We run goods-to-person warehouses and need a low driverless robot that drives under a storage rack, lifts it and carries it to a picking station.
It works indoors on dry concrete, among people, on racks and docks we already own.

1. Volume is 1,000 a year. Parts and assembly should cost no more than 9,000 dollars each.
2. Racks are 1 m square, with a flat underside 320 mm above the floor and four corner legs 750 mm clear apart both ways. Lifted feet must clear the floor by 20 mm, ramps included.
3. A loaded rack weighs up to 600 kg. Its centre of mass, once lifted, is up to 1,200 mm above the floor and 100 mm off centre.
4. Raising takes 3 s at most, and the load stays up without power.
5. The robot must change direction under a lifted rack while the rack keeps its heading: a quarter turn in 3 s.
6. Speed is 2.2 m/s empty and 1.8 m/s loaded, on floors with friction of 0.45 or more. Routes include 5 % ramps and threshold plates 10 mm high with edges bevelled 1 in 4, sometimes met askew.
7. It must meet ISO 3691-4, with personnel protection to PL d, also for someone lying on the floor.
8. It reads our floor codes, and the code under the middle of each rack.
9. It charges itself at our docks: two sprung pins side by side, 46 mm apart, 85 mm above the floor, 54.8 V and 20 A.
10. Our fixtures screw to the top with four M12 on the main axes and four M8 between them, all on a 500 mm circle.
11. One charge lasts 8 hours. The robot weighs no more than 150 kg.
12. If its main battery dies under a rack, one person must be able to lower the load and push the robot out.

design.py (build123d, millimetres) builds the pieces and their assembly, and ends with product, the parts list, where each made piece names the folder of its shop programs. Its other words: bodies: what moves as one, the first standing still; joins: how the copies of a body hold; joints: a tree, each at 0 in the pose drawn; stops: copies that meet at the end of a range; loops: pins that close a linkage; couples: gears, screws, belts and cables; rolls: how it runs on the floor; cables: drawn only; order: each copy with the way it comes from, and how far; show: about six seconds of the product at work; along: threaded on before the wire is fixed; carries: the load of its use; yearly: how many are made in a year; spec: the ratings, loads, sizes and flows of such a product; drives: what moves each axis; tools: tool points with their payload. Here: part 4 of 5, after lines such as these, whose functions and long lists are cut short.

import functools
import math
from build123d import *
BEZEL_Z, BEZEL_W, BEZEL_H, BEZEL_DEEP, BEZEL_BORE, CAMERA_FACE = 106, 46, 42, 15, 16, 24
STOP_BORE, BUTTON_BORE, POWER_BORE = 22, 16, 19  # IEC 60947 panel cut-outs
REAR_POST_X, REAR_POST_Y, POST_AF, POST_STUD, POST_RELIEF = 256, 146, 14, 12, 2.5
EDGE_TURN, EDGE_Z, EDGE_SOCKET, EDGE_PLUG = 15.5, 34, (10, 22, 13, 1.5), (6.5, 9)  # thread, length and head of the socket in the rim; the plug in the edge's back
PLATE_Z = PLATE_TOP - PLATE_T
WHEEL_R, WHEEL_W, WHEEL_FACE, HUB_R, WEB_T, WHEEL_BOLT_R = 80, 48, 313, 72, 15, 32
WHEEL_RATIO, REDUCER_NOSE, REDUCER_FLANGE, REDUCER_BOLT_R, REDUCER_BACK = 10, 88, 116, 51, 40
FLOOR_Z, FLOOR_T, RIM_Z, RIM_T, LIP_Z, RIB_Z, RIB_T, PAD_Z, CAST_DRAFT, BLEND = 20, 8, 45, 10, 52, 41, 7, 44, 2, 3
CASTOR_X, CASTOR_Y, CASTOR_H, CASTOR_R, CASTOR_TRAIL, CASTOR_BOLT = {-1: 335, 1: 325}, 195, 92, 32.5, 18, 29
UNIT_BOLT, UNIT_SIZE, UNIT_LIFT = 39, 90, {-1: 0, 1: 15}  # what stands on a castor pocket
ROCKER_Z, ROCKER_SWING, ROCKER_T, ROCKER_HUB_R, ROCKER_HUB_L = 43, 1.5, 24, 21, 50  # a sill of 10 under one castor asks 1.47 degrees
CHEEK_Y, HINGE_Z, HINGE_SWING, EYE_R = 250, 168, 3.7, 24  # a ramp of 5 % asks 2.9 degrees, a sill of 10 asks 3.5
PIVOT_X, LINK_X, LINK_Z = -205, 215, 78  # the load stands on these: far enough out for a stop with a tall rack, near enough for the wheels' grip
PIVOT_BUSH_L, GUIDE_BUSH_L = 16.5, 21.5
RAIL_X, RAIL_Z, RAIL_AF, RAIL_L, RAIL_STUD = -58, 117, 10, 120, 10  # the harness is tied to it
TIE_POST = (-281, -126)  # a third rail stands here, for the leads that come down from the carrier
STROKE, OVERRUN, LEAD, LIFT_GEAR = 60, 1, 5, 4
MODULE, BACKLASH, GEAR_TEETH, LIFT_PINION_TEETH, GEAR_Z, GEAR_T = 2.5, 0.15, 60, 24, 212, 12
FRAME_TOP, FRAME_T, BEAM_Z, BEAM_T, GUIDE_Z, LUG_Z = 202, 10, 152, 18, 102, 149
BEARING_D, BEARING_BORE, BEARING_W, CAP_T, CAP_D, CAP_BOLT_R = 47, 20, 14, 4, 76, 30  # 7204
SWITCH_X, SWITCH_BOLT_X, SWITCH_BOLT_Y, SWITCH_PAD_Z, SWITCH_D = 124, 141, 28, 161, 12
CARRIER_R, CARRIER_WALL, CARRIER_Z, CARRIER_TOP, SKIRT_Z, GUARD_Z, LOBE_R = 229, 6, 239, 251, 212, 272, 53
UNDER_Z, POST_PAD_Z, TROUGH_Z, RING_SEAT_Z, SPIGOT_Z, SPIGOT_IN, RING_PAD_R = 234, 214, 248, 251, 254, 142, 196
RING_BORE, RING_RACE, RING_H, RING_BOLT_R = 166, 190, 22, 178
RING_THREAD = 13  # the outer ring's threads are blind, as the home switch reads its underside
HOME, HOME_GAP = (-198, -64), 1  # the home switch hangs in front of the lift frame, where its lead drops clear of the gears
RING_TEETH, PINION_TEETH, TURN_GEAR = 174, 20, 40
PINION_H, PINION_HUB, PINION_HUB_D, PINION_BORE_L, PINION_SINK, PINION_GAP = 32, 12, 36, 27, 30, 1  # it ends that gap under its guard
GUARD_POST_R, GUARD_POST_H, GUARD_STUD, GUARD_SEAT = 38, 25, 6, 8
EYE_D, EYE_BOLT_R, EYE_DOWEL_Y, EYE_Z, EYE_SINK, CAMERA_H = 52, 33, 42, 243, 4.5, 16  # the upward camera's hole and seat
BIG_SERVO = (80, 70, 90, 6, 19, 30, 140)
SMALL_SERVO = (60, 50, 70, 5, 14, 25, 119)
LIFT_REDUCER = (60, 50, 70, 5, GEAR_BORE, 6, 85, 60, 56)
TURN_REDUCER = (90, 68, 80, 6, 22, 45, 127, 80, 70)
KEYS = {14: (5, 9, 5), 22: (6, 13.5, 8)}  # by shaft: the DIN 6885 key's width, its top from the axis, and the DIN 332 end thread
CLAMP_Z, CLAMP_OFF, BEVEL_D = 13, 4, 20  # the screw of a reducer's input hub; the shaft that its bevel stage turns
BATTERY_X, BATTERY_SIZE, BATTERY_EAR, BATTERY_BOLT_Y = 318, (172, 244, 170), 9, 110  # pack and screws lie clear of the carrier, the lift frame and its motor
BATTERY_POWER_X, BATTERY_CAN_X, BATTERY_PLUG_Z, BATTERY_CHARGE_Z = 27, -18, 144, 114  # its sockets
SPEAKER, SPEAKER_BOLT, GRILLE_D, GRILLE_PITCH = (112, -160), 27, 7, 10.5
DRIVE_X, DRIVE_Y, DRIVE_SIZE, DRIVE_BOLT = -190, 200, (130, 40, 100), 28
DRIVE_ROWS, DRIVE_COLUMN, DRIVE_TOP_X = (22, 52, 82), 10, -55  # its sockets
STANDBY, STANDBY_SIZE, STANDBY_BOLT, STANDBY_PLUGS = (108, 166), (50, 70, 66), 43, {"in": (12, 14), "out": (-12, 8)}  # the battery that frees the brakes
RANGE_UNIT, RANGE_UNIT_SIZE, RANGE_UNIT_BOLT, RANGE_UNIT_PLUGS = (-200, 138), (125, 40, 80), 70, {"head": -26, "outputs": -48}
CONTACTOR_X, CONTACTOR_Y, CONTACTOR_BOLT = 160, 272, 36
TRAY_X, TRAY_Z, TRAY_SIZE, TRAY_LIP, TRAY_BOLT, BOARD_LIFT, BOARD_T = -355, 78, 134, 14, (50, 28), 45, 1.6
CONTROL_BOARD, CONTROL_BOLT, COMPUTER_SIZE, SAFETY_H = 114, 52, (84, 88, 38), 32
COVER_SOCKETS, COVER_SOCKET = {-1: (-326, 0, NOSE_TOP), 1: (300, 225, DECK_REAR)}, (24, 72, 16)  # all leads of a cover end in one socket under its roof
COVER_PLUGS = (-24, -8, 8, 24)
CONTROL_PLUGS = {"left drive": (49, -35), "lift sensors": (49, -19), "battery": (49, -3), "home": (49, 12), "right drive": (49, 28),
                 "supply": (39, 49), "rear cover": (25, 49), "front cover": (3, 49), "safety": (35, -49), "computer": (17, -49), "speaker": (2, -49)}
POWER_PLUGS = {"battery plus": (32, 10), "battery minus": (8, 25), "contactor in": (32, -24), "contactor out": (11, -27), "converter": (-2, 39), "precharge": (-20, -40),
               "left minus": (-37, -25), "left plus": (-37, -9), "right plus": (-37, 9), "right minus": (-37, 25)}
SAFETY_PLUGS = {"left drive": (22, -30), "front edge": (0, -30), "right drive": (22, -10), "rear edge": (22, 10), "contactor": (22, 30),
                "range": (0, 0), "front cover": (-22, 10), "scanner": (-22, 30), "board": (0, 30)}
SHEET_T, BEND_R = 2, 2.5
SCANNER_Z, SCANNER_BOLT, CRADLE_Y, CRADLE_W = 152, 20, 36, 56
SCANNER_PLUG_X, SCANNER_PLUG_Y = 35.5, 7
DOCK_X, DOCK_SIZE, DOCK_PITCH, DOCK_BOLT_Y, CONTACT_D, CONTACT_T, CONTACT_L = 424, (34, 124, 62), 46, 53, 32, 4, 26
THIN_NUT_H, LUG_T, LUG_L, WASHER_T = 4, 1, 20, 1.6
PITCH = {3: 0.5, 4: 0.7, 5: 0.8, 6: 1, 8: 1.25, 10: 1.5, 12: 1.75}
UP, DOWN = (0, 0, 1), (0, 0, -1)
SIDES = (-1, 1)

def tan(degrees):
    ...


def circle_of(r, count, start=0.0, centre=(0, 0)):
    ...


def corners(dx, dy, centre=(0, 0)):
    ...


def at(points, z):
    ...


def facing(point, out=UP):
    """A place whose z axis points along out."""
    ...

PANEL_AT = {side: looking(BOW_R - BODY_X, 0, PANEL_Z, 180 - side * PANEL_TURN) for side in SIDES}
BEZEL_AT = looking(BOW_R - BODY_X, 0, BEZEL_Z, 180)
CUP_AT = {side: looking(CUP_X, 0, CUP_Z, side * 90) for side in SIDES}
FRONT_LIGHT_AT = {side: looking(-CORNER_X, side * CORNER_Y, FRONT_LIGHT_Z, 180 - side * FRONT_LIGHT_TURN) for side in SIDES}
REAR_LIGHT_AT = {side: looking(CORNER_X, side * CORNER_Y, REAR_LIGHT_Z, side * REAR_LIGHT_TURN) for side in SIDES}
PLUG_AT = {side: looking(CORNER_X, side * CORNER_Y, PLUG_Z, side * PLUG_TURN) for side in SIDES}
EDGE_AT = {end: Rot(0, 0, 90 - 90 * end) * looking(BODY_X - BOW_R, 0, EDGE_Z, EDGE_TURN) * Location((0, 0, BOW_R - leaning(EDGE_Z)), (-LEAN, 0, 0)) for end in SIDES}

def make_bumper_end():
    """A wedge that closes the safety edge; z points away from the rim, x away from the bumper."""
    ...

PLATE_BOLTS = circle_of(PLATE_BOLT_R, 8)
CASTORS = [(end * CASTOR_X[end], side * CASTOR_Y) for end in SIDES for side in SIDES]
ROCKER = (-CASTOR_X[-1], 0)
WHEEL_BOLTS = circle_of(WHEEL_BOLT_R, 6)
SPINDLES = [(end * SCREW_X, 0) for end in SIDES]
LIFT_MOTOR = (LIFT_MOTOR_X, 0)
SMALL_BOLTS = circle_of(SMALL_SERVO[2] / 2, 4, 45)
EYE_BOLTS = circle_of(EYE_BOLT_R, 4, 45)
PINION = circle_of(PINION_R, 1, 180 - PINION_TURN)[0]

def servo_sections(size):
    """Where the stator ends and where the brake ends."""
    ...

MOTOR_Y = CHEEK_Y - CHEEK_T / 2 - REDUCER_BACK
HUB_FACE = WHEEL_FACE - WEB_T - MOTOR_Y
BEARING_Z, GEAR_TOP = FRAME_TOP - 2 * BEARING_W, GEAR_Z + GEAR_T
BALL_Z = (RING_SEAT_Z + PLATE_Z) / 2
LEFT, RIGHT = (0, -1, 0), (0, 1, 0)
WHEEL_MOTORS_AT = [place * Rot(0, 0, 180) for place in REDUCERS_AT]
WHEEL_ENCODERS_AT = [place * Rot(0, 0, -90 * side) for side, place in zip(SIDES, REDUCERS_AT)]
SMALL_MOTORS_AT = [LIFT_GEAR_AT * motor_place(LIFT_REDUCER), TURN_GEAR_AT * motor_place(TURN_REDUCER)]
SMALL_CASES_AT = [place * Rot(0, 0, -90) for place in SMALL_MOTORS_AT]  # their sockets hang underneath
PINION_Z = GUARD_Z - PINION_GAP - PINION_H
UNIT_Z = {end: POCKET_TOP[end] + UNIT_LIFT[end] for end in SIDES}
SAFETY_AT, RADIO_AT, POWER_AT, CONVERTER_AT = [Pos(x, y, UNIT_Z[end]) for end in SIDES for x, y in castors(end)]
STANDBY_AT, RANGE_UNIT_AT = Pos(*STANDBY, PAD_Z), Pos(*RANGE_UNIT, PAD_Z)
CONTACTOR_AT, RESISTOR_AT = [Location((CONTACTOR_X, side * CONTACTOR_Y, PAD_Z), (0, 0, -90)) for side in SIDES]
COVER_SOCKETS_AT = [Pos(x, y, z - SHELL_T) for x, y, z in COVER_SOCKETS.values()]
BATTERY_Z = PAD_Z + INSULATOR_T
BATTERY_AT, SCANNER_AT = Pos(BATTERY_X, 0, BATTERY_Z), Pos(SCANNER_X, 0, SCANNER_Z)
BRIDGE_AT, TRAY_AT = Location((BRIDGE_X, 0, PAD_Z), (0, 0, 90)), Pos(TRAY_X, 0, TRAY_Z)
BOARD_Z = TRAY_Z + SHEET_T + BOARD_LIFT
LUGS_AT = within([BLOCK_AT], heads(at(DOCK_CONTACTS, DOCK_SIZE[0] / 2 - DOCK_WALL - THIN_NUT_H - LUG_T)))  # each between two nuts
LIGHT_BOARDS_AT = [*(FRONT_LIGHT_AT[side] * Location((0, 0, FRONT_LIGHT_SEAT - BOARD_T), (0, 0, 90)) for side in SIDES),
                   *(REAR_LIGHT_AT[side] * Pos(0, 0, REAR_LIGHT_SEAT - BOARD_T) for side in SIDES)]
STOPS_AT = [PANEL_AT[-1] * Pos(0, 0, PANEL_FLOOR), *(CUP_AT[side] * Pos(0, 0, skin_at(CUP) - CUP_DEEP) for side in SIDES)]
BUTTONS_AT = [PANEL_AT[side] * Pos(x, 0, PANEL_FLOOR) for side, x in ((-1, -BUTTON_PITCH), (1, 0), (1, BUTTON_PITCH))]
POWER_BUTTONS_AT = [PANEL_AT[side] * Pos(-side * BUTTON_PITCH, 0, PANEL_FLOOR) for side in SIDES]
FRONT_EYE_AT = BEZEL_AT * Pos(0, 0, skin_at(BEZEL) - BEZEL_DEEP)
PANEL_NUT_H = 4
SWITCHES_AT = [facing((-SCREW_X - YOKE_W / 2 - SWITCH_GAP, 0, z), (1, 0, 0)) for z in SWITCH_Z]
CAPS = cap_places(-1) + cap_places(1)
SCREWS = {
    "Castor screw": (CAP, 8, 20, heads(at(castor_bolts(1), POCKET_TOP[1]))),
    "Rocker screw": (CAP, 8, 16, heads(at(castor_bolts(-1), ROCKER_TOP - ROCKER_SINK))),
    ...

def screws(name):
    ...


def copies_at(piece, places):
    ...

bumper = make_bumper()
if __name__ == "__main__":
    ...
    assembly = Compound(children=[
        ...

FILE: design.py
        Rot(0, 0, 180) * bumper,  # Bumper-1
        Location() * bumper,  # Bumper-2
        *copies_at(make_bumper_end(), [facing(*cap) * Rot(0, 0, 180 * (cap[0][0] > 0)) for cap in CAPS]),  # Bumper end
        *screws("Castor screw"),  # Castor screw
        *screws("Rocker screw"),  # Rocker screw
        *screws("Axle screw"),  # Axle screw
        *screws("Foot screw"),  # Foot screw
        *screws("Reducer screw"),  # Reducer screw
        *screws("Wheel motor screw"),  # Wheel motor screw
        *screws("Wheel screw"),  # Wheel screw
        *screws("Pin screw"),  # Pin screw
        *screws("Cap screw"),  # Cap screw
        *screws("Nut screw"),  # Nut screw
        *screws("Yoke screw"),  # Yoke screw
        *screws("Post screw"),  # Post screw
        *screws("Rod screw"),  # Rod screw
        *screws("Motor plate screw"),  # Motor plate screw
        *screws("Lift reducer screw"),  # Lift reducer screw
        *screws("Turn reducer screw"),  # Turn reducer screw
        *screws("Small motor screw"),  # Small motor screw

        *screws("Shaft end screw"),  # Shaft end screw
        *screws("Pinion screw"),  # Pinion screw
        *screws("Guard screw"),  # Guard screw
        *screws("Switch bracket screw"),  # Switch bracket screw
        *screws("Ring screw"),  # Ring screw
        *screws("Plate screw"),  # Plate screw
        *screws("Dish screw"),  # Dish screw
        *screws("Up camera screw"),  # Up camera screw
        *screws("Down camera screw"),  # Down camera screw
        *screws("Gantry screw"),  # Gantry screw
        *screws("Bridge screw"),  # Bridge screw
        *screws("Scanner screw"),  # Scanner screw
        *screws("Well post screw"),  # Well post screw
        *screws("Tray screw"),  # Tray screw
        *screws("Board post screw"),  # Board post screw
        *screws("Board screw"),  # Board screw
        *screws("Drive screw"),  # Drive screw
        *screws("Range unit screw"),  # Range unit screw
        *screws("Standby screw"),  # Standby screw
        *screws("Contactor screw"),  # Contactor screw
        *screws("Battery screw"),  # Battery screw
        *screws("Speaker screw"),  # Speaker screw
        *screws("Charge block screw"),  # Charge block screw
        *screws("Unit screw"),  # Unit screw
        *screws("Shell screw"),  # Shell screw
        *screws("Cradle screw"),  # Cradle screw
        *screws("Clamp screw"),  # Clamp screw
        *screws("Light board screw"),  # Light board screw
        *screws("Bumper screw"),  # Bumper screw
    ])


# ================================================================ Product

def numbered(name, *numbers):
    return [f"{name}-{n}" for n in numbers]


def span(name, first, last):
    return numbered(name, *range(first, last + 1))


def every(*names):
    """All copies of these screws."""
    return [copy for name in names for copy in span(name, 1, len(SCREWS[name][3]))]


def one(*names, n=1):
    return [f"{name}-{n}" for name in names]


def made(name, material, finish, **more):
    return name, {"folder": name.lower().replace(" ", "_"), "material": material, "finish": finish, **more}


def bought(name, sold_as, material, finish, grams, *threads):
    return name, {"bought": sold_as, "material": material, "finish": finish, "grams": grams, **({"threads": [t for group in threads for t in group]} if threads else {})}


def threads(points, d, z0, z1, pitch=None, male=False):
    return [{"male": male, "d": d, "pitch": pitch or PITCH[d], "from": [x, y, z0], "to": [x, y, z1]} for x, y in points]


def clamp_thread(size):
    x = size[4] / 2 + CLAMP_OFF
    return [{"male": False, "d": 4, "pitch": PITCH[4], "from": [x, -0.75, CLAMP_Z], "to": [x, -9, CLAMP_Z]}]


def motor_threads(size):
    drop, reach = size[6], size[8]
    return [{"male": False, "d": 5, "pitch": PITCH[5], "from": [x, reach, z - drop], "to": [x, reach - 14, z - drop]} for x, z in SMALL_BOLTS]


def edge_thread(end):
    mouth, back = ((EDGE_AT[end] * Pos(0, 0, z)).position for z in (0, -RIM_T))
    return [{"male": False, "d": EDGE_SOCKET[0], "pitch": 1, "from": list(mouth), "to": list(back)}]


def put(copies, way=UP, travel=60):
    return {"put": copies, "from": [round(v, 4) for v in way], "travel": travel}


def group(name, *steps):
    return {"group": name, "steps": list(steps)}


def start(*copies):
    return {"put": list(copies)}


def normal(place, sign=1):
    return tuple(Plane(place).z_dir * sign)


AXIS = [(0, 0)]
STEEL, ALU = "structural steel S355", "aluminium 6061-T6"
CAST = "aluminium A356"
CHARCOAL, BLACK = "#303032 plastic", "#262626 paint"
WHEEL_SERVO = "servo motor 48 V 750 W, 80 flange, 2.39 N m, with brake 24 V and absolute encoder"
SMALL_SERVO_NAME = "servo motor 48 V 400 W, 60 flange, 1.27 N m, with brake 24 V and absolute encoder"
WHEEL_GEAR = "planetary wheel reducer 10:1, taper bearings, sealed"
LIFT_GEAR_NAME, TURN_GEAR_NAME = "right-angle planetary reducer 60 flange 4:1, 19 N m", "right-angle planetary reducer 90 flange 40:1, 110 N m, radial load 3.3 kN"
CASTOR_NAME, RING_NAME = "twin-wheel swivel castor 65, 300 kg, tapped plate", "four-point slewing ring bearing, 174 teeth module 2.5, sealed"
SCREW_NAMES = {"Front ball": "ball screw 25 x 5, left-hand, with DIN 69051 nut and wipers", "Ball": "ball screw 25 x 5, right-hand, with DIN 69051 nut and wipers"}
BEARING_NAME, BUSH_NAME = "angular contact ball bearing 7204", "flanged wrapped bush ISO 3547 25 x 28 x {}, bronze with PTFE lining"

PIECES = dict([
    made("Front chassis", CAST, BLACK, threads=edge_thread(-1)), made("Rear chassis", CAST, BLACK, threads=edge_thread(1)),
    made("Castor rocker", "ductile iron", BLACK), made("Rocker axle", "hardened shaft steel", "steel"),
    made("Drive cheek", STEEL, "zinc steel"), made("Left hinge arm", STEEL, "zinc steel"), made("Right hinge arm", STEEL, "zinc steel"), made("Swing link", STEEL, "zinc steel"),
    made("Pivot pin", "case-hardening steel 16MnCr5", "steel"),
    made("Wheel hub", ALU, "#222222 paint"), made("Tyre", "TPU", "#222222 plastic"),
    made("Lift frame", CAST, "aluminium"), made("Bearing cap", STEEL, "zinc steel"), made("Nut yoke", ALU, "aluminium"), made("Motor plate", STEEL, "zinc steel"),
    made("Push post", "steel C45", "blackened steel"), made("Guide rod", "hardened shaft steel", "steel"), made("Switch bracket", "steel DC01", "zinc steel"),
    made("Lift gear", "steel C45", "blackened steel"), made("Lift pinion", "steel C45", "blackened steel"),
    made("Carrier", CAST, "#333333 paint", threads=threads([HOME], 8, TROUGH_Z, CARRIER_Z, 1)), made("Pinion", "case-hardening steel 16MnCr5", "steel"),
    made("Pinion guard", "steel DC01", "zinc steel"), made("Dish", "ABS", CHARCOAL), made("Top plate", ALU, "#333333 paint"),
    made("Camera gantry", "steel DC01", "zinc steel"), made("Electronics tray", "aluminium 5052-H32", "aluminium"), made("Nose bridge", "steel DC01", "zinc steel"),
    made("Scanner cradle", "steel DC01", "#101010 paint"),
    made("Control board", "FR4", "green"), made("Power board", "FR4", "green"), made("Light board", "FR4", "white"),
    made("Charge block", "acetal (POM)", "black plastic"), made("Charge contact", "brass C360", "nickel", threads=threads(AXIS, 8, -CONTACT_L, 15 - CONTACT_L, male=True)),
    made("Shell post", ALU, "aluminium", threads=threads(AXIS, 8, -POST_RELIEF, -POST_STUD, male=True)),
    made("Front shell", "ABS", CHARCOAL), made("Rear shell", "ABS", CHARCOAL),
    made("Stop panel", "ABS", CHARCOAL), made("Button panel", "ABS", CHARCOAL), made("Camera bezel", "ABS", CHARCOAL), made("Stop cup", "ABS", CHARCOAL),
    made("Front light guide", "PC", "#19e6f0 plastic"), made("Rear light guide", "PC", "#19e6f0 plastic"), made("Bumper end", "TPU", "#1e1e1e plastic"),
    bought("Castor plate", CASTOR_NAME, "steel", "zinc steel", 470, threads(corners(CASTOR_BOLT, CASTOR_BOLT), 8, CASTOR_H, CASTOR_H - 8)),
    bought("Castor fork", CASTOR_NAME, "steel", "zinc steel", 500), bought("Castor wheels", CASTOR_NAME, "steel", "black plastic", 550),
    ("Foot dowel", {"bought": "ISO2338 8x24"}), ("Wheel dowel", {"bought": "ISO2338 6x20"}), ("Plate dowel", {"bought": "ISO2338 6x16"}),
    bought("Pivot bush", BUSH_NAME.format(PIVOT_BUSH_L), "phosphor bronze", "phosphor bronze", 21), bought("Guide bush", BUSH_NAME.format(GUIDE_BUSH_L), "phosphor bronze", "phosphor bronze", 26),
    bought("Wheel reducer", WHEEL_GEAR, "steel", "blackened steel", 2200, threads(circle_of(REDUCER_BOLT_R, 6), 6, REDUCER_BACK, REDUCER_BACK - 10), threads(circle_of(BIG_SERVO[2] / 2, 4, 45), 6, 0, 14)),
    bought("Wheel flange", WHEEL_GEAR, "steel", "blackened steel", 1500, threads(WHEEL_BOLTS, 8, HUB_FACE, HUB_FACE - 18)), bought("Wheel sun", WHEEL_GEAR, "steel", "steel", 200, clamp_thread(BIG_SERVO)),
    bought("Wheel stator", WHEEL_SERVO, "aluminium", "black paint", 1600), bought("Wheel rotor", WHEEL_SERVO, "steel", "steel", 750),
    bought("Wheel brake", WHEEL_SERVO, "steel", "dark grey paint", 700), bought("Wheel encoder", WHEEL_SERVO, "PA6-GF30", "black plastic", 150),
    bought("Bearing inner ring", BEARING_NAME, "bearing steel 100Cr6", "steel", 40), bought("Bearing outer ring", BEARING_NAME, "bearing steel 100Cr6", "steel", 70),
    *(piece for name, sold_as in SCREW_NAMES.items()
      for piece in (bought(name + " screw", sold_as, "steel", "steel", 600, threads(AXIS, BEARING_BORE, GEAR_Z, FRAME_TOP - 0.5, 1, True), threads(AXIS, 5, GEAR_TOP - 0.5, GEAR_TOP - 13)),
                    bought(name + " nut", sold_as, "steel", "steel", 380))),
    bought("Locknut", "bearing locknut KM4 M20x1, self-locking", "steel", "steel", 20, threads(AXIS, BEARING_BORE, 0, 6, 1)),
    *(piece for name, sold_as, size, grams, top in (("Lift", LIFT_GEAR_NAME, LIFT_REDUCER, (1280, 300), GEAR_TOP - FRAME_TOP - 0.5),
                                                    ("Turn", TURN_GEAR_NAME, TURN_REDUCER, (4100, 800), PINION_Z - UNDER_Z + PINION_BORE_L - 0.5))
      for piece in (bought(name + " reducer", sold_as, "steel", "aluminium", grams[0], threads(circle_of(size[2] / 2, 4, 45), size[3], 0, -12), motor_threads(size)),
                    bought(name + " shaft", sold_as, "steel", "steel", grams[1], threads(AXIS, KEYS[size[4]][2], top, top - 2.5 * KEYS[size[4]][2])),
                    bought(name + " sun", sold_as, "steel", "steel", 120, clamp_thread(SMALL_SERVO)))),
    bought("Small stator", SMALL_SERVO_NAME, "aluminium", "black paint", 800), bought("Small rotor", SMALL_SERVO_NAME, "steel", "steel", 350),
    bought("Small brake", SMALL_SERVO_NAME, "steel", "dark grey paint", 350), bought("Small encoder", SMALL_SERVO_NAME, "PA6-GF30", "black plastic", 100),
    bought("Shaft end washer", "shaft end washer 5.3 x 19 x 2", "steel", "zinc steel", 4), bought("Pinion washer", "shaft end washer 8.4 x 28 x 2", "steel", "zinc steel", 9),
    bought("Limit switch", "inductive proximity sensor M12x1 24 V PNP, 4 mm on all metals", "brass", "nickel", 20, threads(AXIS, SWITCH_D, 0, -28, 1, True)),
    bought("Switch nut", "sensor nut M12x1", "brass", "nickel", 4, threads(AXIS, SWITCH_D, 0, 4, 1)),
    bought("Home switch", "inductive proximity sensor M8x1 24 V PNP, 2 mm", "stainless steel 304", "steel", 12, threads(AXIS, 8, 0, -34, 1, True)),
    ("Home switch nut", {"bought": "ISO4035 M8x1"}),
    bought("Inner ring", RING_NAME, "alloy steel 42CrMo4", "blackened steel", 5300), bought("Outer ring", RING_NAME, "alloy steel 42CrMo4", "blackened steel", 5100, threads(PLATE_BOLTS, 10, PLATE_Z, PLATE_Z - RING_THREAD)),
    ("Plate washer", {"bought": "ISO7089 M10", "finish": "blackened steel"}),
    bought("Code camera", "code reading camera with ring light 24 V 4 W", "aluminium", "#333333 paint", 130, threads(EYE_BOLTS, 4, 0, -CAMERA_H)),
    bought("Computer", "fanless navigation computer 24 V 20 W, with power over Ethernet", "aluminium", "dark grey paint", 600),
    bought("Board post", "hexagon standoff M3x45", "brass", "brass", 9, threads(AXIS, 3, 0, 10), threads(AXIS, 3, BOARD_LIFT, BOARD_LIFT - 10)),
    bought("Guard post", "hexagon standoff M3x25 with stud", "steel", "zinc steel", 5, threads(AXIS, 3, 0, -GUARD_STUD, male=True), threads(AXIS, 3, GUARD_POST_H, GUARD_POST_H - 10)),
    bought("Cable rail", "hexagon standoff M6x120 with stud", "steel", "zinc steel", 80, threads(AXIS, 6, 0, -RAIL_STUD, male=True)),
    bought("Well post", "hexagon standoff M5x60, 10 across flats", "steel", "zinc steel", 38, threads(AXIS, 5, 0, 10), threads(AXIS, 5, 60, 50)),
    bought("Unit post", "hexagon standoff M4x15 with stud", "brass", "brass", 5, threads(AXIS, 4, 0, -8, male=True), threads(AXIS, 4, UNIT_LIFT[1], UNIT_LIFT[1] - 10)),
    bought("Laser scanner", "safety laser scanner 24 V 5 W, PL d, protective field 3 m, two safety outputs, two pairs of field-set inputs, Ethernet", "PC", "#2a2a2a plastic", 400, threads(corners(SCANNER_BOLT, SCANNER_BOLT), 4, 0, 10)),
    bought("Servo drive", "two-axis servo drive 48 V, 2 x 20 A (60 A peak), CANopen, safe torque off, brake outputs with a supply and release inputs of their own, dynamic brake on the second axis, encoder outputs", "aluminium", "dark grey paint", 950),
    bought("Safety controller", "safety controller 24 V 4 W, PL d, CANopen: inputs for stops, 8k2 edges, scanner, range unit, reset, brake release, two encoders and contactor feedback; delayed outputs", "PC", "#e0b81e plastic", 280),
    bought("Cover socket", "harness socket block with four keyed, latching plugs, self-adhesive", "PA6", "black plastic", 32),
    bought("Screw sleeve", "knurled compression limiter 5.5 x 7.5 x 3", "steel", "zinc steel", 0.5), ("Charge block washer", {"bought": "ISO7089 M6"}),
    bought("Speaker", "speaker 8 ohm 5 W", "ABS", "black plastic", 180), bought("Radio", "Wi-Fi client 24 V 4 W with two antennas", "aluminium", "grey paint", 260),
    bought("Converter", "DC converter 48 V to 24 V 240 W", "aluminium", "aluminium", 450),
    bought("Contactor", "DC contactor 100 A with mirror contact, coil 24 V 3 W", "PA6-GF30", "black plastic", 250), bought("Braking resistor", "braking resistor 2.5 ohm 100 W", "aluminium", "aluminium", 280),
    bought("Battery", "LiFePO4 battery pack 48 V 27 Ah with BMS protection, 80 A main fuse, 25 A charge fuse, thermistor, keyed sockets and remote on-off input", "steel", "#27407a paint", 14000),
    bought("Insulator", "insulating shoulder washer M6", "PA6", "white plastic", 0.5), ("Contact nut", {"bought": "ISO4035 M8"}),
    bought("Cable lug", "ring terminal M8, 6 mm2", "copper", "tin", 3),
    bought("Stop button", "emergency stop button 22 mm, short body 20 deep, 2 NC, 24 V 2 A", "PA6", "#e0262a plastic", 25, threads(AXIS, STOP_BORE, 0, -12, 1, True)),
    bought("Stop nut", "panel nut M22x1", "PA6", "black plastic", 3, threads(AXIS, STOP_BORE, 0, PANEL_NUT_H, 1)),
    bought("Button", "push button 16 mm 24 V 2 A", "stainless steel 304", "stainless steel 304", 14, threads(AXIS, BUTTON_BORE, 0, -12, 1, True)),
    bought("Button nut", "panel nut M16x1", "brass", "nickel", 4, threads(AXIS, BUTTON_BORE, 0, PANEL_NUT_H, 1)),
    bought("Large button", "push button 19 mm 24 V 3 A", "stainless steel 304", "stainless steel 304", 20, threads(AXIS, POWER_BORE, 0, -12, 1, True)),
    bought("Large button nut", "panel nut M19x1", "brass", "nickel", 5, threads(AXIS, POWER_BORE, 0, PANEL_NUT_H, 1)),
    bought("Front camera", "panel camera M16x1 USB 5 V 1 W", "aluminium", "black paint", 15, threads(AXIS, BEZEL_BORE, 0, -12, 1, True)),
    bought("Range sensor", "head of a safety ultrasonic sensor, two transducers 34 x 10 degrees, self-adhesive", "PC", "#0c0c0c plastic", 30),
    bought("Range unit", "evaluation unit of a safety ultrasonic sensor 24 V 4 W, PL d, protective field 2.5 m, two safety outputs, field-set inputs", "aluminium", "#e0b81e paint", 350),
    bought("Standby battery", "LiFePO4 buffer battery 24 V 1.5 Ah with charger, BMS protection, thermistor and 3 A fuse", "ABS", "#27407a plastic", 450),
    bought("Blanking plug", "blanking plug 12", "rubber EPDM", "#1e1e1e rubber", 1),
    bought("Bumper", "self-adhesive safety edge 24 x 16, 8k2, 24 V, with a keyed plug in its back", "rubber EPDM", "#1e1e1e rubber", 280),
    bought("Edge socket", "keyed panel socket M10x1, two poles, 24 V, sealed", "brass", "nickel", 9, threads(AXIS, EDGE_SOCKET[0], 0, -RIM_T - 2, 1, True)),
    *((name, {"bought": f"{standard} {'' if standard == 'TAPPING' else 'M'}{d}x{length}", "finish": "blackened steel"}) for name, (standard, d, length, _) in SCREWS.items()),
])

HANDS = ((1, "left", LEFT), (2, "right", RIGHT))
CASTOR_NAMES = ["front left", "front right", "rear left", "rear right"]


def pin(*numbers):
    return numbered("Pivot pin", *numbers) + numbered("Pin screw", *numbers)


def servo(size, n):
    return one(*(f"{size} {part}" for part in ("stator", "brake", "encoder")), n=n)


BODIES = {
    "front chassis": one("Front chassis"),
    "rear chassis": [*one("Rear chassis", "Left hinge arm", "Right hinge arm", "Power board", "Converter", "Contactor", "Braking resistor", "Battery", "Charge block", "Speaker", "Standby battery", "Rear shell"),
                     *span("Castor plate", 3, 4), *span("Foot dowel", 5, 8), *span("Foot screw", 7, 12), *pin(1, 2, 5, 6, 9, 10), *span("Unit post", 1, 8), *span("Unit screw", 9, 16), *span("Insulator", 1, 8),
                     *every("Castor screw", "Contactor screw", "Battery screw", "Charge block screw", "Speaker screw", "Standby screw"), *span("Charge block washer", 1, 2), *span("Charge contact", 1, 2), *span("Contact nut", 1, 4), *span("Cable lug", 1, 2), *span("Shell post", 1, 4),
                     *span("Shell screw", 3, 6), *span("Screw sleeve", 5, 8), "Cover socket-2", *span("Blanking plug", 1, 2), *span("Rear light guide", 1, 2), *span("Light board", 3, 4), *span("Light board screw", 5, 8), "Edge socket-2", "Bumper-2", *span("Bumper end", 3, 4), *span("Bumper screw", 3, 4)],
    "rocker": ["Castor rocker-1", *span("Pivot bush", 9, 10), *span("Castor plate", 1, 2), *every("Rocker screw")],
    "links": [*span("Swing link", 1, 2), *span("Pivot bush", 5, 8)],  # two separate links that swing alike
    "lift frame": [*one("Lift frame", "Motor plate", "Lift reducer", "Switch bracket"), *span("Bearing cap", 1, 2), *pin(3, 4, 7, 8), *span("Guide bush", 1, 8), *span("Bearing outer ring", 1, 4), *servo("Small", 1),
                   *every("Cap screw", "Motor plate screw", "Lift reducer screw", "Switch bracket screw"), *span("Small motor screw", 1, 4), *span("Limit switch", 1, 2), *span("Switch nut", 1, 4)],
    "carrier": [*one("Carrier", "Front ball nut", "Ball nut", "Turn reducer", "Inner ring", "Home switch", "Home switch nut", "Pinion guard", "Dish", "Code camera"), *span("Nut yoke", 1, 2), *span("Push post", 1, 4), *span("Guide rod", 1, 4), *servo("Small", 2),
                *every("Nut screw", "Yoke screw", "Post screw", "Rod screw", "Turn reducer screw", "Ring screw", "Guard screw", "Dish screw", "Up camera screw"), *span("Small motor screw", 5, 8), *span("Guard post", 1, 3)],
    "plate": [*one("Top plate", "Outer ring"), *span("Plate dowel", 1, 2), *span("Plate washer", 1, 8), *every("Plate screw")],
    **{body: [f"{name} screw-1", *one("Locknut", "Lift gear", "Shaft end washer", "Shaft end screw", n=n), *span("Bearing inner ring", 2 * n - 1, 2 * n)]
       for n, body, name in zip((1, 2), ("front screw", "screw"), SCREW_NAMES)},
    "lift pinion": one("Lift shaft", "Lift pinion") + one("Shaft end washer", "Shaft end screw", n=3),
    "lift rotor": one("Small rotor", "Lift sun") + ["Clamp screw-3"],
    "pinion": one("Turn shaft", "Pinion", "Pinion washer", "Pinion screw"),
    "turn rotor": ["Small rotor-2", "Turn sun-1", "Clamp screw-4"],
    **{f"{hand} wheel": [*one("Wheel hub", "Tyre", "Wheel flange", n=n), *span("Wheel dowel", 2 * n - 1, 2 * n), *span("Wheel screw", 6 * n - 5, 6 * n)] for n, hand, _ in HANDS},
    **{f"{hand} rotor": one("Wheel rotor", "Wheel sun", "Clamp screw", n=n) for n, hand, _ in HANDS},
    **{f"{name} swivel": one("Castor fork", n=n) for n, name in enumerate(CASTOR_NAMES, 1)},
    **{f"{name} castor": one("Castor wheels", n=n) for n, name in enumerate(CASTOR_NAMES, 1)},
}

JOINS = [
    *([f"Foot dowel-{n}", "Front chassis-1" if n < 5 else "Rear chassis-1", "press"] for n in range(1, 9)),
    *([f"Pivot bush-{n}", f"{'Drive cheek' if n < 5 else 'Swing link'}-{2 - n % 2}", "press"] for n in range(1, 9)),
    *([f"Pivot bush-{n}", "Castor rocker-1", "press"] for n in (9, 10)),
    *([f"Guide bush-{n}", "Lift frame-1", "press"] for n in range(1, 9)),
    *([f"Bearing inner ring-{n}", "Front ball screw-1" if n < 3 else "Ball screw-1", "press"] for n in range(1, 5)),
    *([f"Screw sleeve-{n}", "Front shell-1" if n < 5 else "Rear shell-1", "press"] for n in range(1, 9)),
    *([f"Wheel dowel-{n}", f"Wheel hub-{(n + 1) // 2}", "press"] for n in range(1, 5)),
    *(join for n in (1, 2) for join in (
        [f"Tyre-{n}", f"Wheel hub-{n}", "overmould"], [f"Wheel sun-{n}", f"Wheel rotor-{n}", "clamp"], [f"Plate dowel-{n}", "Outer ring-1", "press"],
        [f"Stop cup-{n}", "Front shell-1", "glue"],
        [f"Front light guide-{n}", "Front shell-1", "glue"], [f"Rear light guide-{n}", "Rear shell-1", "glue"], [f"Blanking plug-{n}", "Rear shell-1", "snap"])),
    ["Lift sun-1", "Small rotor-1", "clamp"], ["Turn sun-1", "Small rotor-2", "clamp"],
    *([copy, "Front shell-1", "glue"] for copy in one("Stop panel", "Button panel", "Camera bezel", "Range sensor", "Cover socket")), ["Cover socket-2", "Rear shell-1", "glue"],
    ["Bumper-1", "Front chassis-1", "glue"], ["Bumper-2", "Rear chassis-1", "glue"],
]


def hinge(name, on, moves, point, axis, **more):
    return {"name": name, "type": "hinge", "on": on, "moves": moves, "at": list(point), "axis": list(axis), **more}


JOINTS = [
    *(hinge(f"{hand} {part}", "front chassis", f"{hand} {part}", (0, way[1] * y, WHEEL_R), LEFT)
      for _, hand, way in HANDS for part, y in (("wheel", WHEEL_FACE - WHEEL_W / 2), ("rotor", MOTOR_Y))),
    hinge("chassis hinge", "front chassis", "rear chassis", (0, 0, HINGE_Z), RIGHT, range=[-HINGE_SWING, HINGE_SWING], holds_by="load"),
    hinge("rocker", "front chassis", "rocker", (*ROCKER, ROCKER_Z), (1, 0, 0), range=[-ROCKER_SWING, ROCKER_SWING], holds_by="load"),
    # These two only follow the chassis hinge, by 1.9 and 0.1 degrees, so they have no range of their own
    hinge("frame pivot", "front chassis", "lift frame", (PIVOT_X, 0, HINGE_Z), RIGHT),
    hinge("link", "rear chassis", "links", (LINK_X, 0, LINK_Z), RIGHT),
    {"name": "lift", "type": "slide", "on": "lift frame", "moves": "carrier", "at": [0, 0, FRAME_TOP], "axis": list(UP), "range": [-OVERRUN, STROKE + OVERRUN]},
    *(hinge(name, "lift frame", name, (*point, BEARING_Z + BEARING_W), UP) for name, point in zip(("front screw", "screw"), SPINDLES)),
    hinge("lift pinion", "lift frame", "lift pinion", (*LIFT_MOTOR, FRAME_TOP), UP),
    hinge("lift rotor", "lift frame", "lift rotor", SMALL_MOTORS_AT[0].position, LEFT),
    hinge("turntable", "carrier", "plate", (0, 0, BALL_Z), UP),
    hinge("pinion", "carrier", "pinion", (*PINION, UNDER_Z), UP),
    hinge("turn rotor", "carrier", "turn rotor", SMALL_MOTORS_AT[1].position, RIGHT),
    *(joint for name, (x, y) in zip(CASTOR_NAMES, CASTORS) for joint in (
        hinge(f"{name} swivel", "rocker" if x < 0 else "rear chassis", f"{name} swivel", (x, y, CASTOR_H - 14), UP),
        hinge(f"{name} castor", f"{name} swivel", f"{name} castor", (x + CASTOR_TRAIL, y, CASTOR_R), LEFT))),
]

COUPLES = [
    *({"follows": f"{hand} rotor", "drive": f"{hand} wheel", "ratio": WHEEL_RATIO, "between": one("Wheel sun", "Wheel flange", n=n), "unit": True} for n, hand, _ in HANDS),
    {"follows": "screw", "drive": "lift", "ratio": -360 / LEAD, "between": one("Ball screw", "Ball nut"), "unit": True},
    {"follows": "front screw", "drive": "screw", "ratio": -1, "between": span("Lift gear", 1, 2)},
    {"follows": "lift pinion", "drive": "screw", "ratio": -GEAR_TEETH / LIFT_PINION_TEETH, "between": ["Lift pinion-1", "Lift gear-2"]},
    {"follows": "lift rotor", "drive": "lift pinion", "ratio": LIFT_GEAR, "between": one("Lift sun", "Lift shaft"), "unit": True},
    {"follows": "pinion", "drive": "turntable", "ratio": -RING_TEETH / PINION_TEETH, "between": one("Pinion", "Outer ring")},
    {"follows": "turn rotor", "drive": "pinion", "ratio": TURN_GEAR, "between": one("Turn sun", "Turn shaft"), "unit": True},
]


def castor_steps(first, screw):
    return [*(put(one("Castor plate", "Castor fork", "Castor wheels", n=n), DOWN, 100) for n in (first, first + 1)), put(every(screw))]


def gearmotor(name, n):
    back = normal(SMALL_MOTORS_AT[n - 1], -1)
    return group(f"{name} gearmotor", start(*one(f"{name} reducer", f"{name} shaft", f"{name} sun")),
                 put([*servo("Small", n), f"Small rotor-{n}"], back), put(span("Small motor screw", 4 * n - 3, 4 * n), back, 130), put([f"Clamp screw-{n + 2}"], UP, 30))


def pin_steps(*numbers):
    return [put(numbered(name, *numbers[side::2]), way) for name in ("Pivot pin", "Pin screw") for side, way in enumerate((LEFT, RIGHT))]


def light_steps(guide, n, board, place):
    way = normal(place, -1)
    return [put([f"{guide}-{n}"], way, 30), put([f"Light board-{board}"], way, 20), put(span("Light board screw", 2 * board - 1, 2 * board), way, 20)]


def button_steps(button, nut, place):
    return [put([button], normal(place), 45), put([nut], normal(place, -1), 30)]


AHEAD, ASTERN = (-1, 0, 0), (1, 0, 0)
# Service: with plate, scanner and shells off, fuses and boards lie open, and the unplugged battery lifts straight out.
# Each cover is plugged in while it hangs 250 above its place, the scanner while it hangs above the well.
# The lift is trued on the bench, where the yoke screws lie open from below and the rod screws through the slewing ring's bore: it is run up once, then both are tightened.
# A tooth of the gears levels the two nuts within 0.05. In service the rod screws are reached by taking off the dish alone.
ORDER = [
    start("Front chassis-1"), put(span("Foot dowel", 1, 4)),
    group("rocker", start("Castor rocker-1"), put(["Pivot bush-9"], AHEAD), put(["Pivot bush-10"], ASTERN), put(one("Rocker axle"), AHEAD, 100), *castor_steps(1, "Rocker screw")),
    put(["@rocker"], DOWN, 120), put(every("Axle screw"), DOWN),
    *(step for n, hand, way in HANDS for inward in [(0, -way[1], 0)] for step in (
        group(f"{hand} drive", start(f"Drive cheek-{n}"), put(numbered("Pivot bush", n, n + 2), inward),
              put(one("Wheel reducer", "Wheel flange", "Wheel sun", n=n), inward, 90), put(span("Reducer screw", 6 * n - 5, 6 * n), way),
              put([*servo("Wheel", n), f"Wheel rotor-{n}"], inward), put(span("Wheel motor screw", 4 * n - 3, 4 * n), inward, 150),
              put([f"Clamp screw-{n}"], (0, 0, -way[1]), 70), put([f"Cable rail-{n}"], inward, 20)),
        put([f"@{hand} drive"], UP, 120))),
    put(span("Foot screw", 1, 6), DOWN),
    group("rear half", start("Rear chassis-1"), *castor_steps(3, "Castor screw"), put(span("Foot dowel", 5, 8)), put(one("Left hinge arm", "Right hinge arm"), UP, 80), put(span("Foot screw", 7, 12), DOWN)),
    put(["@rear half"], ASTERN, 150), *pin_steps(1, 2, 9, 10),
    group("floor camera", start("Camera gantry-1"), put(["Code camera-2"], DOWN), put(every("Down camera screw"))),
    put(["@floor camera"], UP, 180), put(every("Gantry screw"), UP, 100),
    group("charge block", start("Charge block-1"), put(span("Charge contact", 1, 2), ASTERN), put(numbered("Contact nut", 1, 3), AHEAD),
          put(span("Cable lug", 1, 2), AHEAD), put(numbered("Contact nut", 2, 4), AHEAD)),
    put(["@charge block"], UP, 80), put(span("Charge block washer", 1, 2), UP, 80), put(every("Charge block screw"), UP, 80), put(one("Speaker")), put(every("Speaker screw")),
    put(span("Servo drive", 1, 2), UP, 200), put(every("Drive screw"), UP, 200), put(["Cable rail-3"]),
    put(one("Range unit", "Standby battery"), UP, 200), put(every("Range unit screw", "Standby screw"), UP, 200),
    *(group(f"spindle {n}", start(f"{name} screw-1", f"{name} nut-1"), put([f"Nut yoke-{n}"], UP, 200), put(span("Nut screw", 6 * n - 5, 6 * n), DOWN),
            put(span("Push post", 2 * n - 1, 2 * n)), put(span("Yoke screw", 2 * n - 1, 2 * n), DOWN)) for n, name in enumerate(SCREW_NAMES, 1)),
    gearmotor("Lift", 1), gearmotor("Turn", 2),
    group("switches", start("Switch bracket-1"), put(span("Limit switch", 1, 2), ASTERN), put(numbered("Switch nut", 1, 3), ASTERN), put(numbered("Switch nut", 2, 4), AHEAD)),
    # The loose slewing ring gets its dowels with an anvil under the outer ring, so that no force passes its balls.
    group("slewing ring", start(*one("Outer ring", "Inner ring")), put(span("Plate dowel", 1, 2))),
    group("turntable", start("Carrier-1"), put(span("Guide rod", 1, 4), DOWN), put(every("Rod screw")), put(one("Home switch"), DOWN), put(one("Home switch nut"), DOWN),
          put(["@Turn gearmotor"], DOWN, 80), put(every("Turn reducer screw")), put(["Code camera-1"], DOWN), put(every("Up camera screw")),
          put(["@slewing ring"]), put(every("Ring screw")), put(one("Pinion")), put(one("Pinion washer")), put(one("Pinion screw")),
          put(span("Guard post", 1, 3)), put(one("Pinion guard")), put(every("Guard screw"))),
    group("lift", start("Lift frame-1"), put(span("Guide bush", 1, 4)), put(span("Guide bush", 5, 8), DOWN),
          *(put(one("Bearing inner ring", "Bearing outer ring", n=n)) for n in range(1, 5)), put(span("Bearing cap", 1, 2)), put(every("Cap screw")),
          *(put([f"@spindle {n}"], DOWN, 180) for n in (1, 2)), put(span("Locknut", 1, 2)),
          put(one("Motor plate")), put(every("Motor plate screw")), put(["@Lift gearmotor"], DOWN, 130), put(every("Lift reducer screw")),
          *(put([copy]) for copy in (*span("Lift gear", 1, 2), "Lift pinion-1")), put(span("Shaft end washer", 1, 3)), put(every("Shaft end screw")),
          put(["@switches"], DOWN, 130), put(every("Switch bracket screw"), DOWN, 130), put(["@turntable"], UP, 200), put(every("Post screw"))),
    put(["@lift"], UP, 200), *pin_steps(3, 4),
    *(step for n, hand, way in HANDS for step in (
        group(f"{hand} link", start(f"Swing link-{n}"), put(numbered("Pivot bush", n + 4, n + 6), (0, -way[1], 0))), put([f"@{hand} link"], way, 80))),
    *pin_steps(5, 6, 7, 8),
    group("tray", start("Electronics tray-1"), put(span("Board post", 1, 4)), put(every("Board post screw"), DOWN)),
    put(["@tray"], UP, 100), put(one("Computer"), UP, 100), put(every("Tray screw"), UP, 100), put(one("Control board")), put(every("Board screw")),
    group("bridge", start("Nose bridge-1"), put(span("Well post", 1, 2)), put(every("Well post screw"), DOWN, 120)),
    put(["@bridge"], UP, 240), put(every("Bridge screw"), UP, 220),
    put(span("Unit post", 1, 8)), put(one("Safety controller", "Radio", "Power board", "Converter")), put(every("Unit screw")),
    put(one("Contactor", "Braking resistor"), UP, 160), put(every("Contactor screw"), UP, 100),
    put(span("Shell post", 1, 4), UP, 240),
    put(span("Insulator", 1, 4), UP, 240), put(one("Battery"), UP, 240), put(span("Insulator", 5, 8), UP, 240), put(every("Battery screw"), UP, 240),
    *(put([f"Edge socket-{n}"], normal(place), 30) for n, place in enumerate(EDGE_AT.values(), 1)),
    put(["Bumper-1"], AHEAD, 230), put(["Bumper-2"], ASTERN, 230),
    *(put([f"{name}-{n}"], out, 30) for name in ("Bumper end", "Bumper screw") for n, (_, out) in enumerate(CAPS, 1)),
    group("front cover", start("Front shell-1"), put(span("Screw sleeve", 1, 4), UP, 20), put(["Cover socket-1"], DOWN),
          *(put([copy], normal(place, -1), 30) for copy, place in zip(one("Stop panel", "Button panel", "Camera bezel") + span("Stop cup", 1, 2), (*PANEL_AT.values(), BEZEL_AT, *CUP_AT.values()))),
          *(step for n, place in enumerate(STOPS_AT, 1) for step in button_steps(f"Stop button-{n}", f"Stop nut-{n}", place)),
          *(step for n, place in enumerate(BUTTONS_AT, 1) for step in button_steps(f"Button-{n}", f"Button nut-{n}", place)),
          *(step for n, place in enumerate(POWER_BUTTONS_AT, 1) for step in button_steps(f"Large button-{n}", f"Large button nut-{n}", place)),
          *button_steps("Front camera-1", "Button nut-4", FRONT_EYE_AT), put(one("Range sensor"), ASTERN, 40),
          *(step for n, place in enumerate(FRONT_LIGHT_AT.values(), 1) for step in light_steps("Front light guide", n, n, place))),
    group("rear cover", start("Rear shell-1"), put(span("Screw sleeve", 5, 8), UP, 20), put(["Cover socket-2"], DOWN),
          *(step for n, place in enumerate(REAR_LIGHT_AT.values(), 1) for step in light_steps("Rear light guide", n, n + 2, place)),
          *(put([f"Blanking plug-{n}"], normal(place), 20) for n, place in enumerate(PLUG_AT.values(), 1))),
    put(["@front cover"], UP, 250), put(["@rear cover"], UP, 250), put(every("Shell screw"), UP, 80),
    group("scanner", start("Scanner cradle-1"), put(one("Laser scanner"), UP, 70), put(every("Scanner screw"), DOWN)), put(["@scanner"], UP, 140), put(every("Cradle screw"), UP, 80),
    # The hub's web then lies on an anvil, whose two holes stop the dowels at their depth.
    *(step for n, hand, way in HANDS for step in (
        group(f"{hand} wheel", start(f"Wheel hub-{n}"), {"put": [f"Tyre-{n}"], "in_place": "poured"}, put(span("Wheel dowel", 2 * n - 1, 2 * n), way)),
        put([f"@{hand} wheel"], way, 70), put(span("Wheel screw", 6 * n - 5, 6 * n), way))),
    put(one("Dish")), put(every("Dish screw")), put(one("Top plate")), put(span("Plate washer", 1, 8)), put(every("Plate screw")),
]

# ---- Cables
# The 48 V leads are single cores, in pairs; every other cable has as many cores as its plug has pins, the return among them
FRONT, REAR, FRAME, LIFTED = "front chassis", "rear chassis", "lift frame", "carrier"
CABLE_BEND = 3.8  # radius, in diameters
CABLE_BOW = 40  # where the chassis hinge moves its ties apart, a cable bows toward a corner so far off the straight way

POWER, SIGNAL, SAFETY, DATA = "#e06a10 rubber", "grey rubber", "yellow rubber", "green rubber"


def cable(d, finish, *way):
    """A cable round these corners. A body's name holds for the corners after it; None lets them hang free."""
    spots = []
    for item in way:
        if item is None or isinstance(item, str):
            body = item
        else:
            spots.append((body, Vector(item)))
    legs = [(b - a).normalized() for (_, a), (_, b) in zip(spots, spots[1:])]
    through = [(*spots[0], legs[0])]
    for (body, corner), before, after in zip(spots[1:], legs, legs[1:]):
        half, r = before.get_angle(after) / 2, CABLE_BEND * d
        back = r * tan(half)
        bend = [(corner - before * back, before), (corner + after * back, after)]
        if half > 20:
            bend.insert(1, (corner + (after - before).normalized() * (math.hypot(r, back) - r), (before + after).normalized()))
        if body:
            through += [(body, *spot) for spot in (bend if back > 0.5 else bend[-1:])]
    through.append((*spots[-1], legs[-1]))
    return {"d": d, "finish": finish, "through": [[body, [round(v, 2) for v in point], [round(v, 4) for v in heading]] for body, point, heading in through]}


def local(place, *points):
    return [(place * Pos(point)).position for point in points]


def control_plug(name, z):
    """From that height down into a plug of the control board."""
    x, y = CONTROL_PLUGS[name]
    return at([(TRAY_X + x, y)], z) + at([(TRAY_X + x, y)], BOARD_Z + BOARD_T)


def power_plug(name, z):
    """Out of a plug or terminal of the power board, up to that height."""
    return local(POWER_AT, (*POWER_PLUGS[name], BOARD_T), (*POWER_PLUGS[name], z - UNIT_Z[1]))


def safety_plug(name, z):
    """From that height down into a socket of the safety controller."""
    return local(SAFETY_AT, (*SAFETY_PLUGS[name], z - UNIT_Z[-1]), (*SAFETY_PLUGS[name], SAFETY_H + 6))


def standby_plug(name, z):
    """From that height down into a socket of the standby battery."""
    return local(STANDBY_AT, (*STANDBY_PLUGS[name], z - PAD_Z), (*STANDBY_PLUGS[name], STANDBY_SIZE[2] + 6))


def range_plug(name, z):
    """From that height down into a socket of the range unit."""
    return local(RANGE_UNIT_AT, (RANGE_UNIT_PLUGS[name], 0, z - PAD_Z), (RANGE_UNIT_PLUGS[name], 0, RANGE_UNIT_SIZE[2] + 6))


def drive_socket(side, row, column, run, dy=0):
    """Into a socket of a drive, from so far behind it; column 1, toward +y, is the second axis'."""
    x, y = DRIVE_X + DRIVE_SIZE[0] / 2 + 8, side * DRIVE_Y + column * DRIVE_COLUMN + dy
    return at([(x + run, y), (x, y)], PAD_Z + DRIVE_ROWS[row])


def drive_top(side, column, z):
    """Out of a socket on top of a drive, up to that height; column 1 is the outer one."""
    return [(DRIVE_X + DRIVE_TOP_X, side * (DRIVE_Y + column * DRIVE_COLUMN), height) for height in (PAD_Z + DRIVE_SIZE[2] + 8, z)]


def computer_socket(x, y, run):
    """Into a socket of the computer: on a side, y being 1 or -1, if x is not 0, else at its back."""
    side, back = COMPUTER_SIZE[1] / 2 + 5, COMPUTER_SIZE[0] / 2 + 10
    return local(TRAY_AT, *at([(x, y * (side + run)), (x, y * side)] if x else [(back + run, y), (back, y)], SHEET_T + 20))


def motor_socket(place, size, part, run):
    """Out of a motor's power or encoder socket."""
    x, z = (size[0] / 2 + 13, servo_sections(size)[0] + 14) if part == "power" else (size[0] / 2 + 12, 10 - size[6])
    return local(place, (x, 0, z), (x + run, 0, z))


def small_motor_lead(n, part, aside=0):
    """Out of a small motor's angled plug, and back along its underside."""
    x, z = SMALL_SERVO[0] / 2 + 7, servo_sections(SMALL_SERVO)[0] + 4 if part == "power" else 3 - SMALL_SERVO[6]
    return local(SMALL_CASES_AT[n], (x, aside / 3, z), *([(x, aside, z - 30), (x, aside, z - 42)] if aside else [(x, 0, -SMALL_SERVO[6])]))


def battery_socket(x):
    return local(BATTERY_AT, (x, -BATTERY_SIZE[1] / 2 - 14, BATTERY_PLUG_Z))[0]


def over_rail(d, y):
    return at([(RAIL_X + 16, y), (RAIL_X - 16, y)], RAIL_Z + (RAIL_AF + d) / 2)


def over_axle(d, y, z, body=REAR):
    """Forward past the hinge, in a slack bow over a wheel motor, and across the rail."""
    return [body, (62, y, z), None, (10, y, z + CABLE_BOW), FRONT, *over_rail(d, y)]


def beside_drive(y, z=142):
    """On forward along a drive, under the lift frame's beam, and up to that height."""
    return [(-110, y, 142), (-218, y, 142), (-256, y, z)]


def under_lift_motor(x, y):
    """Across the rear half, from -y to y, between the guide rods and the battery's ears."""
    return at([(x, -y), (x, y)], 58)


def round_turn_motor(top, z):
    """Down from that point behind the turn motor, tied to it, and round its end in a bow that flexes 30 up and down, to the third rail."""
    (x, y, _), (far, end) = top, (TIE_POST[0] - 8, TIE_POST[1] - 6)
    return [top, *at([(x, y), (x, end)], z), None, (x, end - 30, z), (far, end - 30, z + 30), FRONT, *at([(far, end), (far, end + 26)], z + 30)]


def panel_lead(place, x=0, deep=22):
    """Out of a button's back, and up under the cover's roof."""
    back, bend = local(place, (x, 0, -deep), (x, 0, -deep - 14))
    return [back, bend, (bend.X, bend.Y, 190)]


def cup_lead(side, z):
    near, far = local(STOPS_AT[1 + (side > 0)], (side * 9, z, -16), (side * (72 - 3 * z), z, -16))
    return [near, far, (far.X - 12, side * 264, 194)]


def light_lead(n, run):
    return local(LIGHT_BOARDS_AT[n], (0, 2, -2), (0, run, -2))


def rim_lead(end, z):
    """Out of the back of a safety edge's socket, and up to that height."""
    back, bend = local(EDGE_AT[end], (0, 0, -EDGE_SOCKET[1]), (0, 0, -EDGE_SOCKET[1] - 13))
    return [back, bend, (bend.X, bend.Y, z)]


def front_socket(side, lane):
    """Under the front cover's roof into one end of its socket."""
    x = 3.4 * lane - 8.5
    return local(COVER_SOCKETS_AT[0], (x, side * (88 + 8 * lane), -17), (x, side * 54, -7), (x, side * COVER_SOCKET[1] / 2, -7))


def service_loop(plug, z):
    """Out of the front cover's socket and round a loop that lies loose over the radio: 100 longer than the lifted cover needs."""
    start = local(COVER_SOCKETS_AT[0], (0, COVER_PLUGS[plug], -COVER_SOCKET[2]))[0]
    return [start, *at([(start.X, start.Y), (start.X, 205), (start.X - 32, 205), (-351, 120)], z)]


# Rails
#   48 V, 45 A (120 A peak): battery with BMS and 80 A fuse -> power board -> contactor, all on 16 mm2 and M5 terminals
#     -> a 40 A fuse, M4 terminals and 6 mm2 for each drive (29 A, 87 A for 2 s); 7.5 A fuse -> converter
#   Precharge: a relay and 47 ohm on the power board fill the drives' capacitors for 0.5 s before the contactor closes
#   24 V, 10 A: converter -> standby battery, which it charges -> control board, where each branch has its fuse: computer 2 A, each drive's logic 1 A,
#     safety controller with scanner, range unit, contactor and four brakes 3 A, switches and lights 0.2 A
#   Standby 24 V, 3 A, live with the pack dead or off: standby battery -> two buttons -> the drives' release inputs, by plain copper on the control board
#   24 V over Ethernet: computer -> radio, code cameras; 5 V over USB: computer -> front camera
#   5 V, 1 A and 3.3 V, 0.8 A: regulators of the control board -> sound, processor, gyro, CAN
#   Charge: dock contacts -> the battery's charge socket, 54.8 V, 20 A, fused and switched by the BMS
# Drivers and inputs
#   Left drive: left wheel (19 A, 57 A peak) and turntable (10 A, 30 A peak), each with brake output and encoder input
#   Right drive: right wheel and lift, likewise, and the braking resistor
#   Control board: CAN to both drives, the battery and the safety controller; inputs for two limit switches, the home switch and one button
#   On and off: the large button beside the stop button is wired through the control board to the BMS, which switches the whole pack
#   Safety controller: reads the three stop buttons (two channels), both safety edges, the scanner, the range unit, both wheel encoders (through the drives),
#     the reset button, both release lines and the contactor's mirror contact; switches the fields, torque-off, the brakes' supply, precharge and contactor
#   Rescue: the right panel's two small buttons work while they are held. One frees both wheel brakes, so that the robot can be pushed; the other frees
#     the lift's, and the load sinks against the shorted windings in about 90 s. A live release line counts as a stop button, so torque stays off
# Stops
#   Rated load: 600 kg with its centre at most 1200 above the floor and 100 off the axis, on a floor of friction 0.45 or more; it starts at 0.6 m/s2
#   Every stop, loaded or empty, is a watched ramp of 1.2 m/s2, or of 0.7 if it begins at 1.3 m/s or less, going ahead. That load lifts the rear half at 1.5 m/s2 (2.4 if it is centred), and the wheels ask a friction of 0.41
#   The route map holds a loaded robot to 1.2 m/s from 2 m before a descent to its foot, where the slope adds 0.49 m/s2 to the stop, and to 0.4 m/s over thresholds
#   Fields go by the measured speed alone, so the safety controller needn't know the load: 2.5 m ahead up to 2.2 m/s (the stop takes 2.28 with 0.12 s of response),
#     1.9 m up to 1.8 m/s (1.57); one as narrow as the body up to 0.3 m/s, to enter a shelf; 0.1 m/s astern
#   The scanner looks out 228 above the floor; the range sensor, at 172, watches the same fields for a person who lies under that plane
#   Field broken: at rest, or if the ramp is missed, torque and the brakes' supply go off. The contactor stays in
#   Stop button or safety edge: at rest, or after 2 s, torque, the brakes' supply and the contactor go off until the reset button is pressed
CABLES = [
    # 48 V
    *(cable(8, POWER, REAR, battery_socket(BATTERY_POWER_X + dx), *power_plug(f"battery {pole}", BATTERY_Z + BATTERY_PLUG_Z)[::-1]) for pole, dx in (("plus", 12), ("minus", -12))),
    *(cable(8, POWER, REAR, *local(CONTACTOR_AT, (0, y, 68), (0, y, z - PAD_Z)), (x, -CONTACTOR_Y, z), *power_plug(f"contactor {way}", z)[::-1]) for way, y, x, z in (("in", -14, 300, 162), ("out", 14, 280, 151))),
    *(cable(5, POWER, REAR, *power_plug(f"left {pole}", 139), (262, dy - 210, 139), (222, dy - 210, 128), *over_axle(5, dy - 210, 128), *drive_socket(-1, 2, -1, 20, dy)) for pole, dy in (("plus", 3), ("minus", -3))),
    *(cable(5, POWER, REAR, *power_plug(f"right {pole}", 139), (186 + dy, dy - 186, 139), (186 + dy, dy - 186, 58), (186 + dy, 210 + dy, 58), (186 + dy, 210 + dy, 128), *over_axle(5, 210 + dy, 128), *drive_socket(1, 2, 1, 20, dy))
      for pole, dy in (("plus", -3), ("minus", 3))),
    cable(4, POWER, REAR, *power_plug("converter", 146), (270, -162, 146), (236, -164, 146), (236, -164, 58), *under_lift_motor(200, 130), (236, 181, 58), *local(CONVERTER_AT, (-89, -14, 9.5), (-43, -14, 9.5))),
    *(cable(5, POWER, REAR, *local(BATTERY_AT, *((BATTERY_SIZE[0] / 2 + 9, side * 6, BATTERY_CHARGE_Z - drop) for drop in (0, 12))), *local(lug, (0, LUG_L + 8, LUG_T / 2), (0, LUG_L - 6, LUG_T / 2)))
      for side, lug in zip(SIDES, LUGS_AT)),
    cable(4, POWER, REAR, *local(RESISTOR_AT, (0, 0, 88), (0, 0, 105)), (128, 186, 148), *over_axle(4, 186, 134), *drive_socket(1, 2, -1, 20)),
    # Motors with their brakes, and encoders
    *(cable(7, POWER, FRONT, *motor_socket(place, BIG_SERVO, "power", 28), *drive_socket(side, 0, -1, 30)) for side, place in zip(SIDES, WHEEL_MOTORS_AT)),
    *(cable(4, DATA, FRONT, *motor_socket(place, BIG_SERVO, "encoder", 16), (0, side * 140, 148), *over_rail(4, side * 140), (-88, side * 146, 116), *drive_socket(side, 1, -1, 32))
      for side, place in zip(SIDES, WHEEL_ENCODERS_AT)),
    cable(6, POWER, FRAME, *small_motor_lead(0, "power", 14), (194, 196, 80), (194, 196, 131), *over_axle(6, 196, 130, FRAME)[:-1], (-86, 196, 125), *drive_socket(1, 0, 1, 31)),
    cable(4, DATA, FRAME, *small_motor_lead(0, "encoder"), (180, 202, 80), (180, 202, 129), *over_axle(4, 202, 129, FRAME)[:-1], (-90, 202, 124), *drive_socket(1, 1, 1, 16)),
    # The turn motor's two leave it in bows that flex 30 up and down
    cable(6, POWER, LIFTED, *small_motor_lead(1, "power", -14), None, (-221, -154, 70), FRONT, (-140, -150, 100), (-94, -143, 80), *drive_socket(-1, 0, 1, 23)),
    cable(4, DATA, LIFTED, *small_motor_lead(1, "encoder"), None, (-235, -172, 70), FRONT, (-140, -161, 100), (-101, -158, 98), *drive_socket(-1, 1, 1, 16)),
    # 24 V and CAN
    cable(5, POWER, REAR, *local(CONVERTER_AT, (-43, 14, 9.5), (-80, 14, 9.5)), (200, 196, 136), *standby_plug("in", 136)),
    cable(5, POWER, REAR, *standby_plug("out", 136)[::-1], *over_axle(5, 174, 136), *beside_drive(174, 158), (-290, 140, 158), *control_plug("supply", 158)),
    *(cable(5, SIGNAL, FRONT, *drive_top(side, -1, 172), (-300, side * 90, 172), *control_plug(f"{hand} drive", 172)) for side, hand in zip(SIDES, ("left", "right"))),
    cable(3, SIGNAL, REAR, battery_socket(BATTERY_CAN_X), (BATTERY_X + BATTERY_CAN_X, -166, BATTERY_Z + BATTERY_PLUG_Z), (250, -162, 156), (222, -152, 146), (150, -161, 143), *over_axle(3, -161, 134), *beside_drive(-161, 160),
          (-292, -136, 160), (-296, -60, 160), *control_plug("battery", 160)),
    cable(4, SIGNAL, FRONT, *computer_socket(8, -1, 34)[::-1], (TRAY_X + 8, -83, 146), *control_plug("computer", 146)),
    cable(4, SIGNAL, FRONT, *safety_plug("board", 174)[::-1], *control_plug("safety", 174)),
    # Safety
    cable(5, SAFETY, FRONT, *drive_top(-1, 1, 178), *safety_plug("left drive", 178)),
    cable(5, SAFETY, FRONT, *drive_top(1, 1, 180), *at([(-292, 110), (-292, -100), (-270, -190)], 180), *safety_plug("right drive", 180)),
    cable(4, SAFETY, REAR, *local(CONTACTOR_AT, (-16, -3, 64), (-16, -3, 100)), (130, -174, 142), *over_axle(4, -174, 134), *beside_drive(-174, 150), (-282, -172, 174), *safety_plug("contactor", 174)),
    cable(3, SAFETY, REAR, *local(CONTACTOR_AT, (-16, 3, 64), (-16, 3, 90)), (176, -230, 134), (270, -232, 134), *power_plug("precharge", 134)[::-1]),
    cable(3, SAFETY, FRONT, *rim_lead(-1, 80), (-378, -128, 112), (-378, -128, 170), (-372, -225, 170), *safety_plug("front edge", 170)),
    cable(3, SAFETY, REAR, *rim_lead(1, 112), (370, 130, 112), (226, 130, 112), (222, 182, 144), (146, 182, 144), (110, 160, 144), *over_axle(3, 160, 137), *beside_drive(160)[:2], (-232, 160, 187), (-282, 140, 187), (-300, 60, 187),
          *safety_plug("rear edge", 182)),
    cable(4, SAFETY, FRONT, *range_plug("outputs", 166)[::-1], (-288, 110, 166), (-288, -100, 166), (-324, -140, 166), (-324, -160, 176), *safety_plug("range", 176)),
    # The scanner's two reach 80 out of the well
    cable(4, SAFETY, FRONT, *local(SCANNER_AT, *((SCANNER_PLUG_X, y, z) for y, z in ((-SCANNER_PLUG_Y, 0), (-SCANNER_PLUG_Y, -16), (-134, -16)))), (-364, -134, 174), *safety_plug("scanner", 174)),
    cable(4, DATA, FRONT, *local(SCANNER_AT, *((SCANNER_PLUG_X, y, z) for y, z in ((SCANNER_PLUG_Y, 0), (SCANNER_PLUG_Y, -19), (112, 2)))), *computer_socket(-10, 1, 58)),
    # Switches and sound
    cable(3, SIGNAL, FRAME, *local(SWITCHES_AT[0], (0, 0, -34), (0, 0, -50)), (-190, -30, 50), None, (-232, -32 - CABLE_BOW, 50), FRONT, (-273, -34, 50), (-273, -34, 146), *control_plug("lift sensors", 146)),
    cable(3, SIGNAL, FRAME, *local(SWITCHES_AT[1], (0, 0, -34), (0, 0, -58)), (-172, -24, 62), (-195, -40, 50), None, (-236, -40 - CABLE_BOW, 50), FRONT, (-277, -40, 50), (-277, -40, 152), *control_plug("lift sensors", 152)),
    cable(3, SIGNAL, LIFTED, *round_turn_motor((*HOME, PLATE_Z - RING_H - HOME_GAP - 40), 114), (-284, -20, 159), *control_plug("home", 156)),
    cable(4, SIGNAL, REAR, *local(Pos(*SPEAKER, PAD_Z), (0, -24, 18), (0, -24, 40)), (100, -167, 134), *over_axle(4, -167, 134), *beside_drive(-167, 156), (-296, -146, 156), (-345, -110, 156), *control_plug("speaker", 156)),
    # Ethernet
    cable(4, DATA, FRONT, *local(RADIO_AT, (43, 0, 8.5), (60, 0, 8.5)), (-278, 118, 128), *computer_socket(26, 1, 24)),
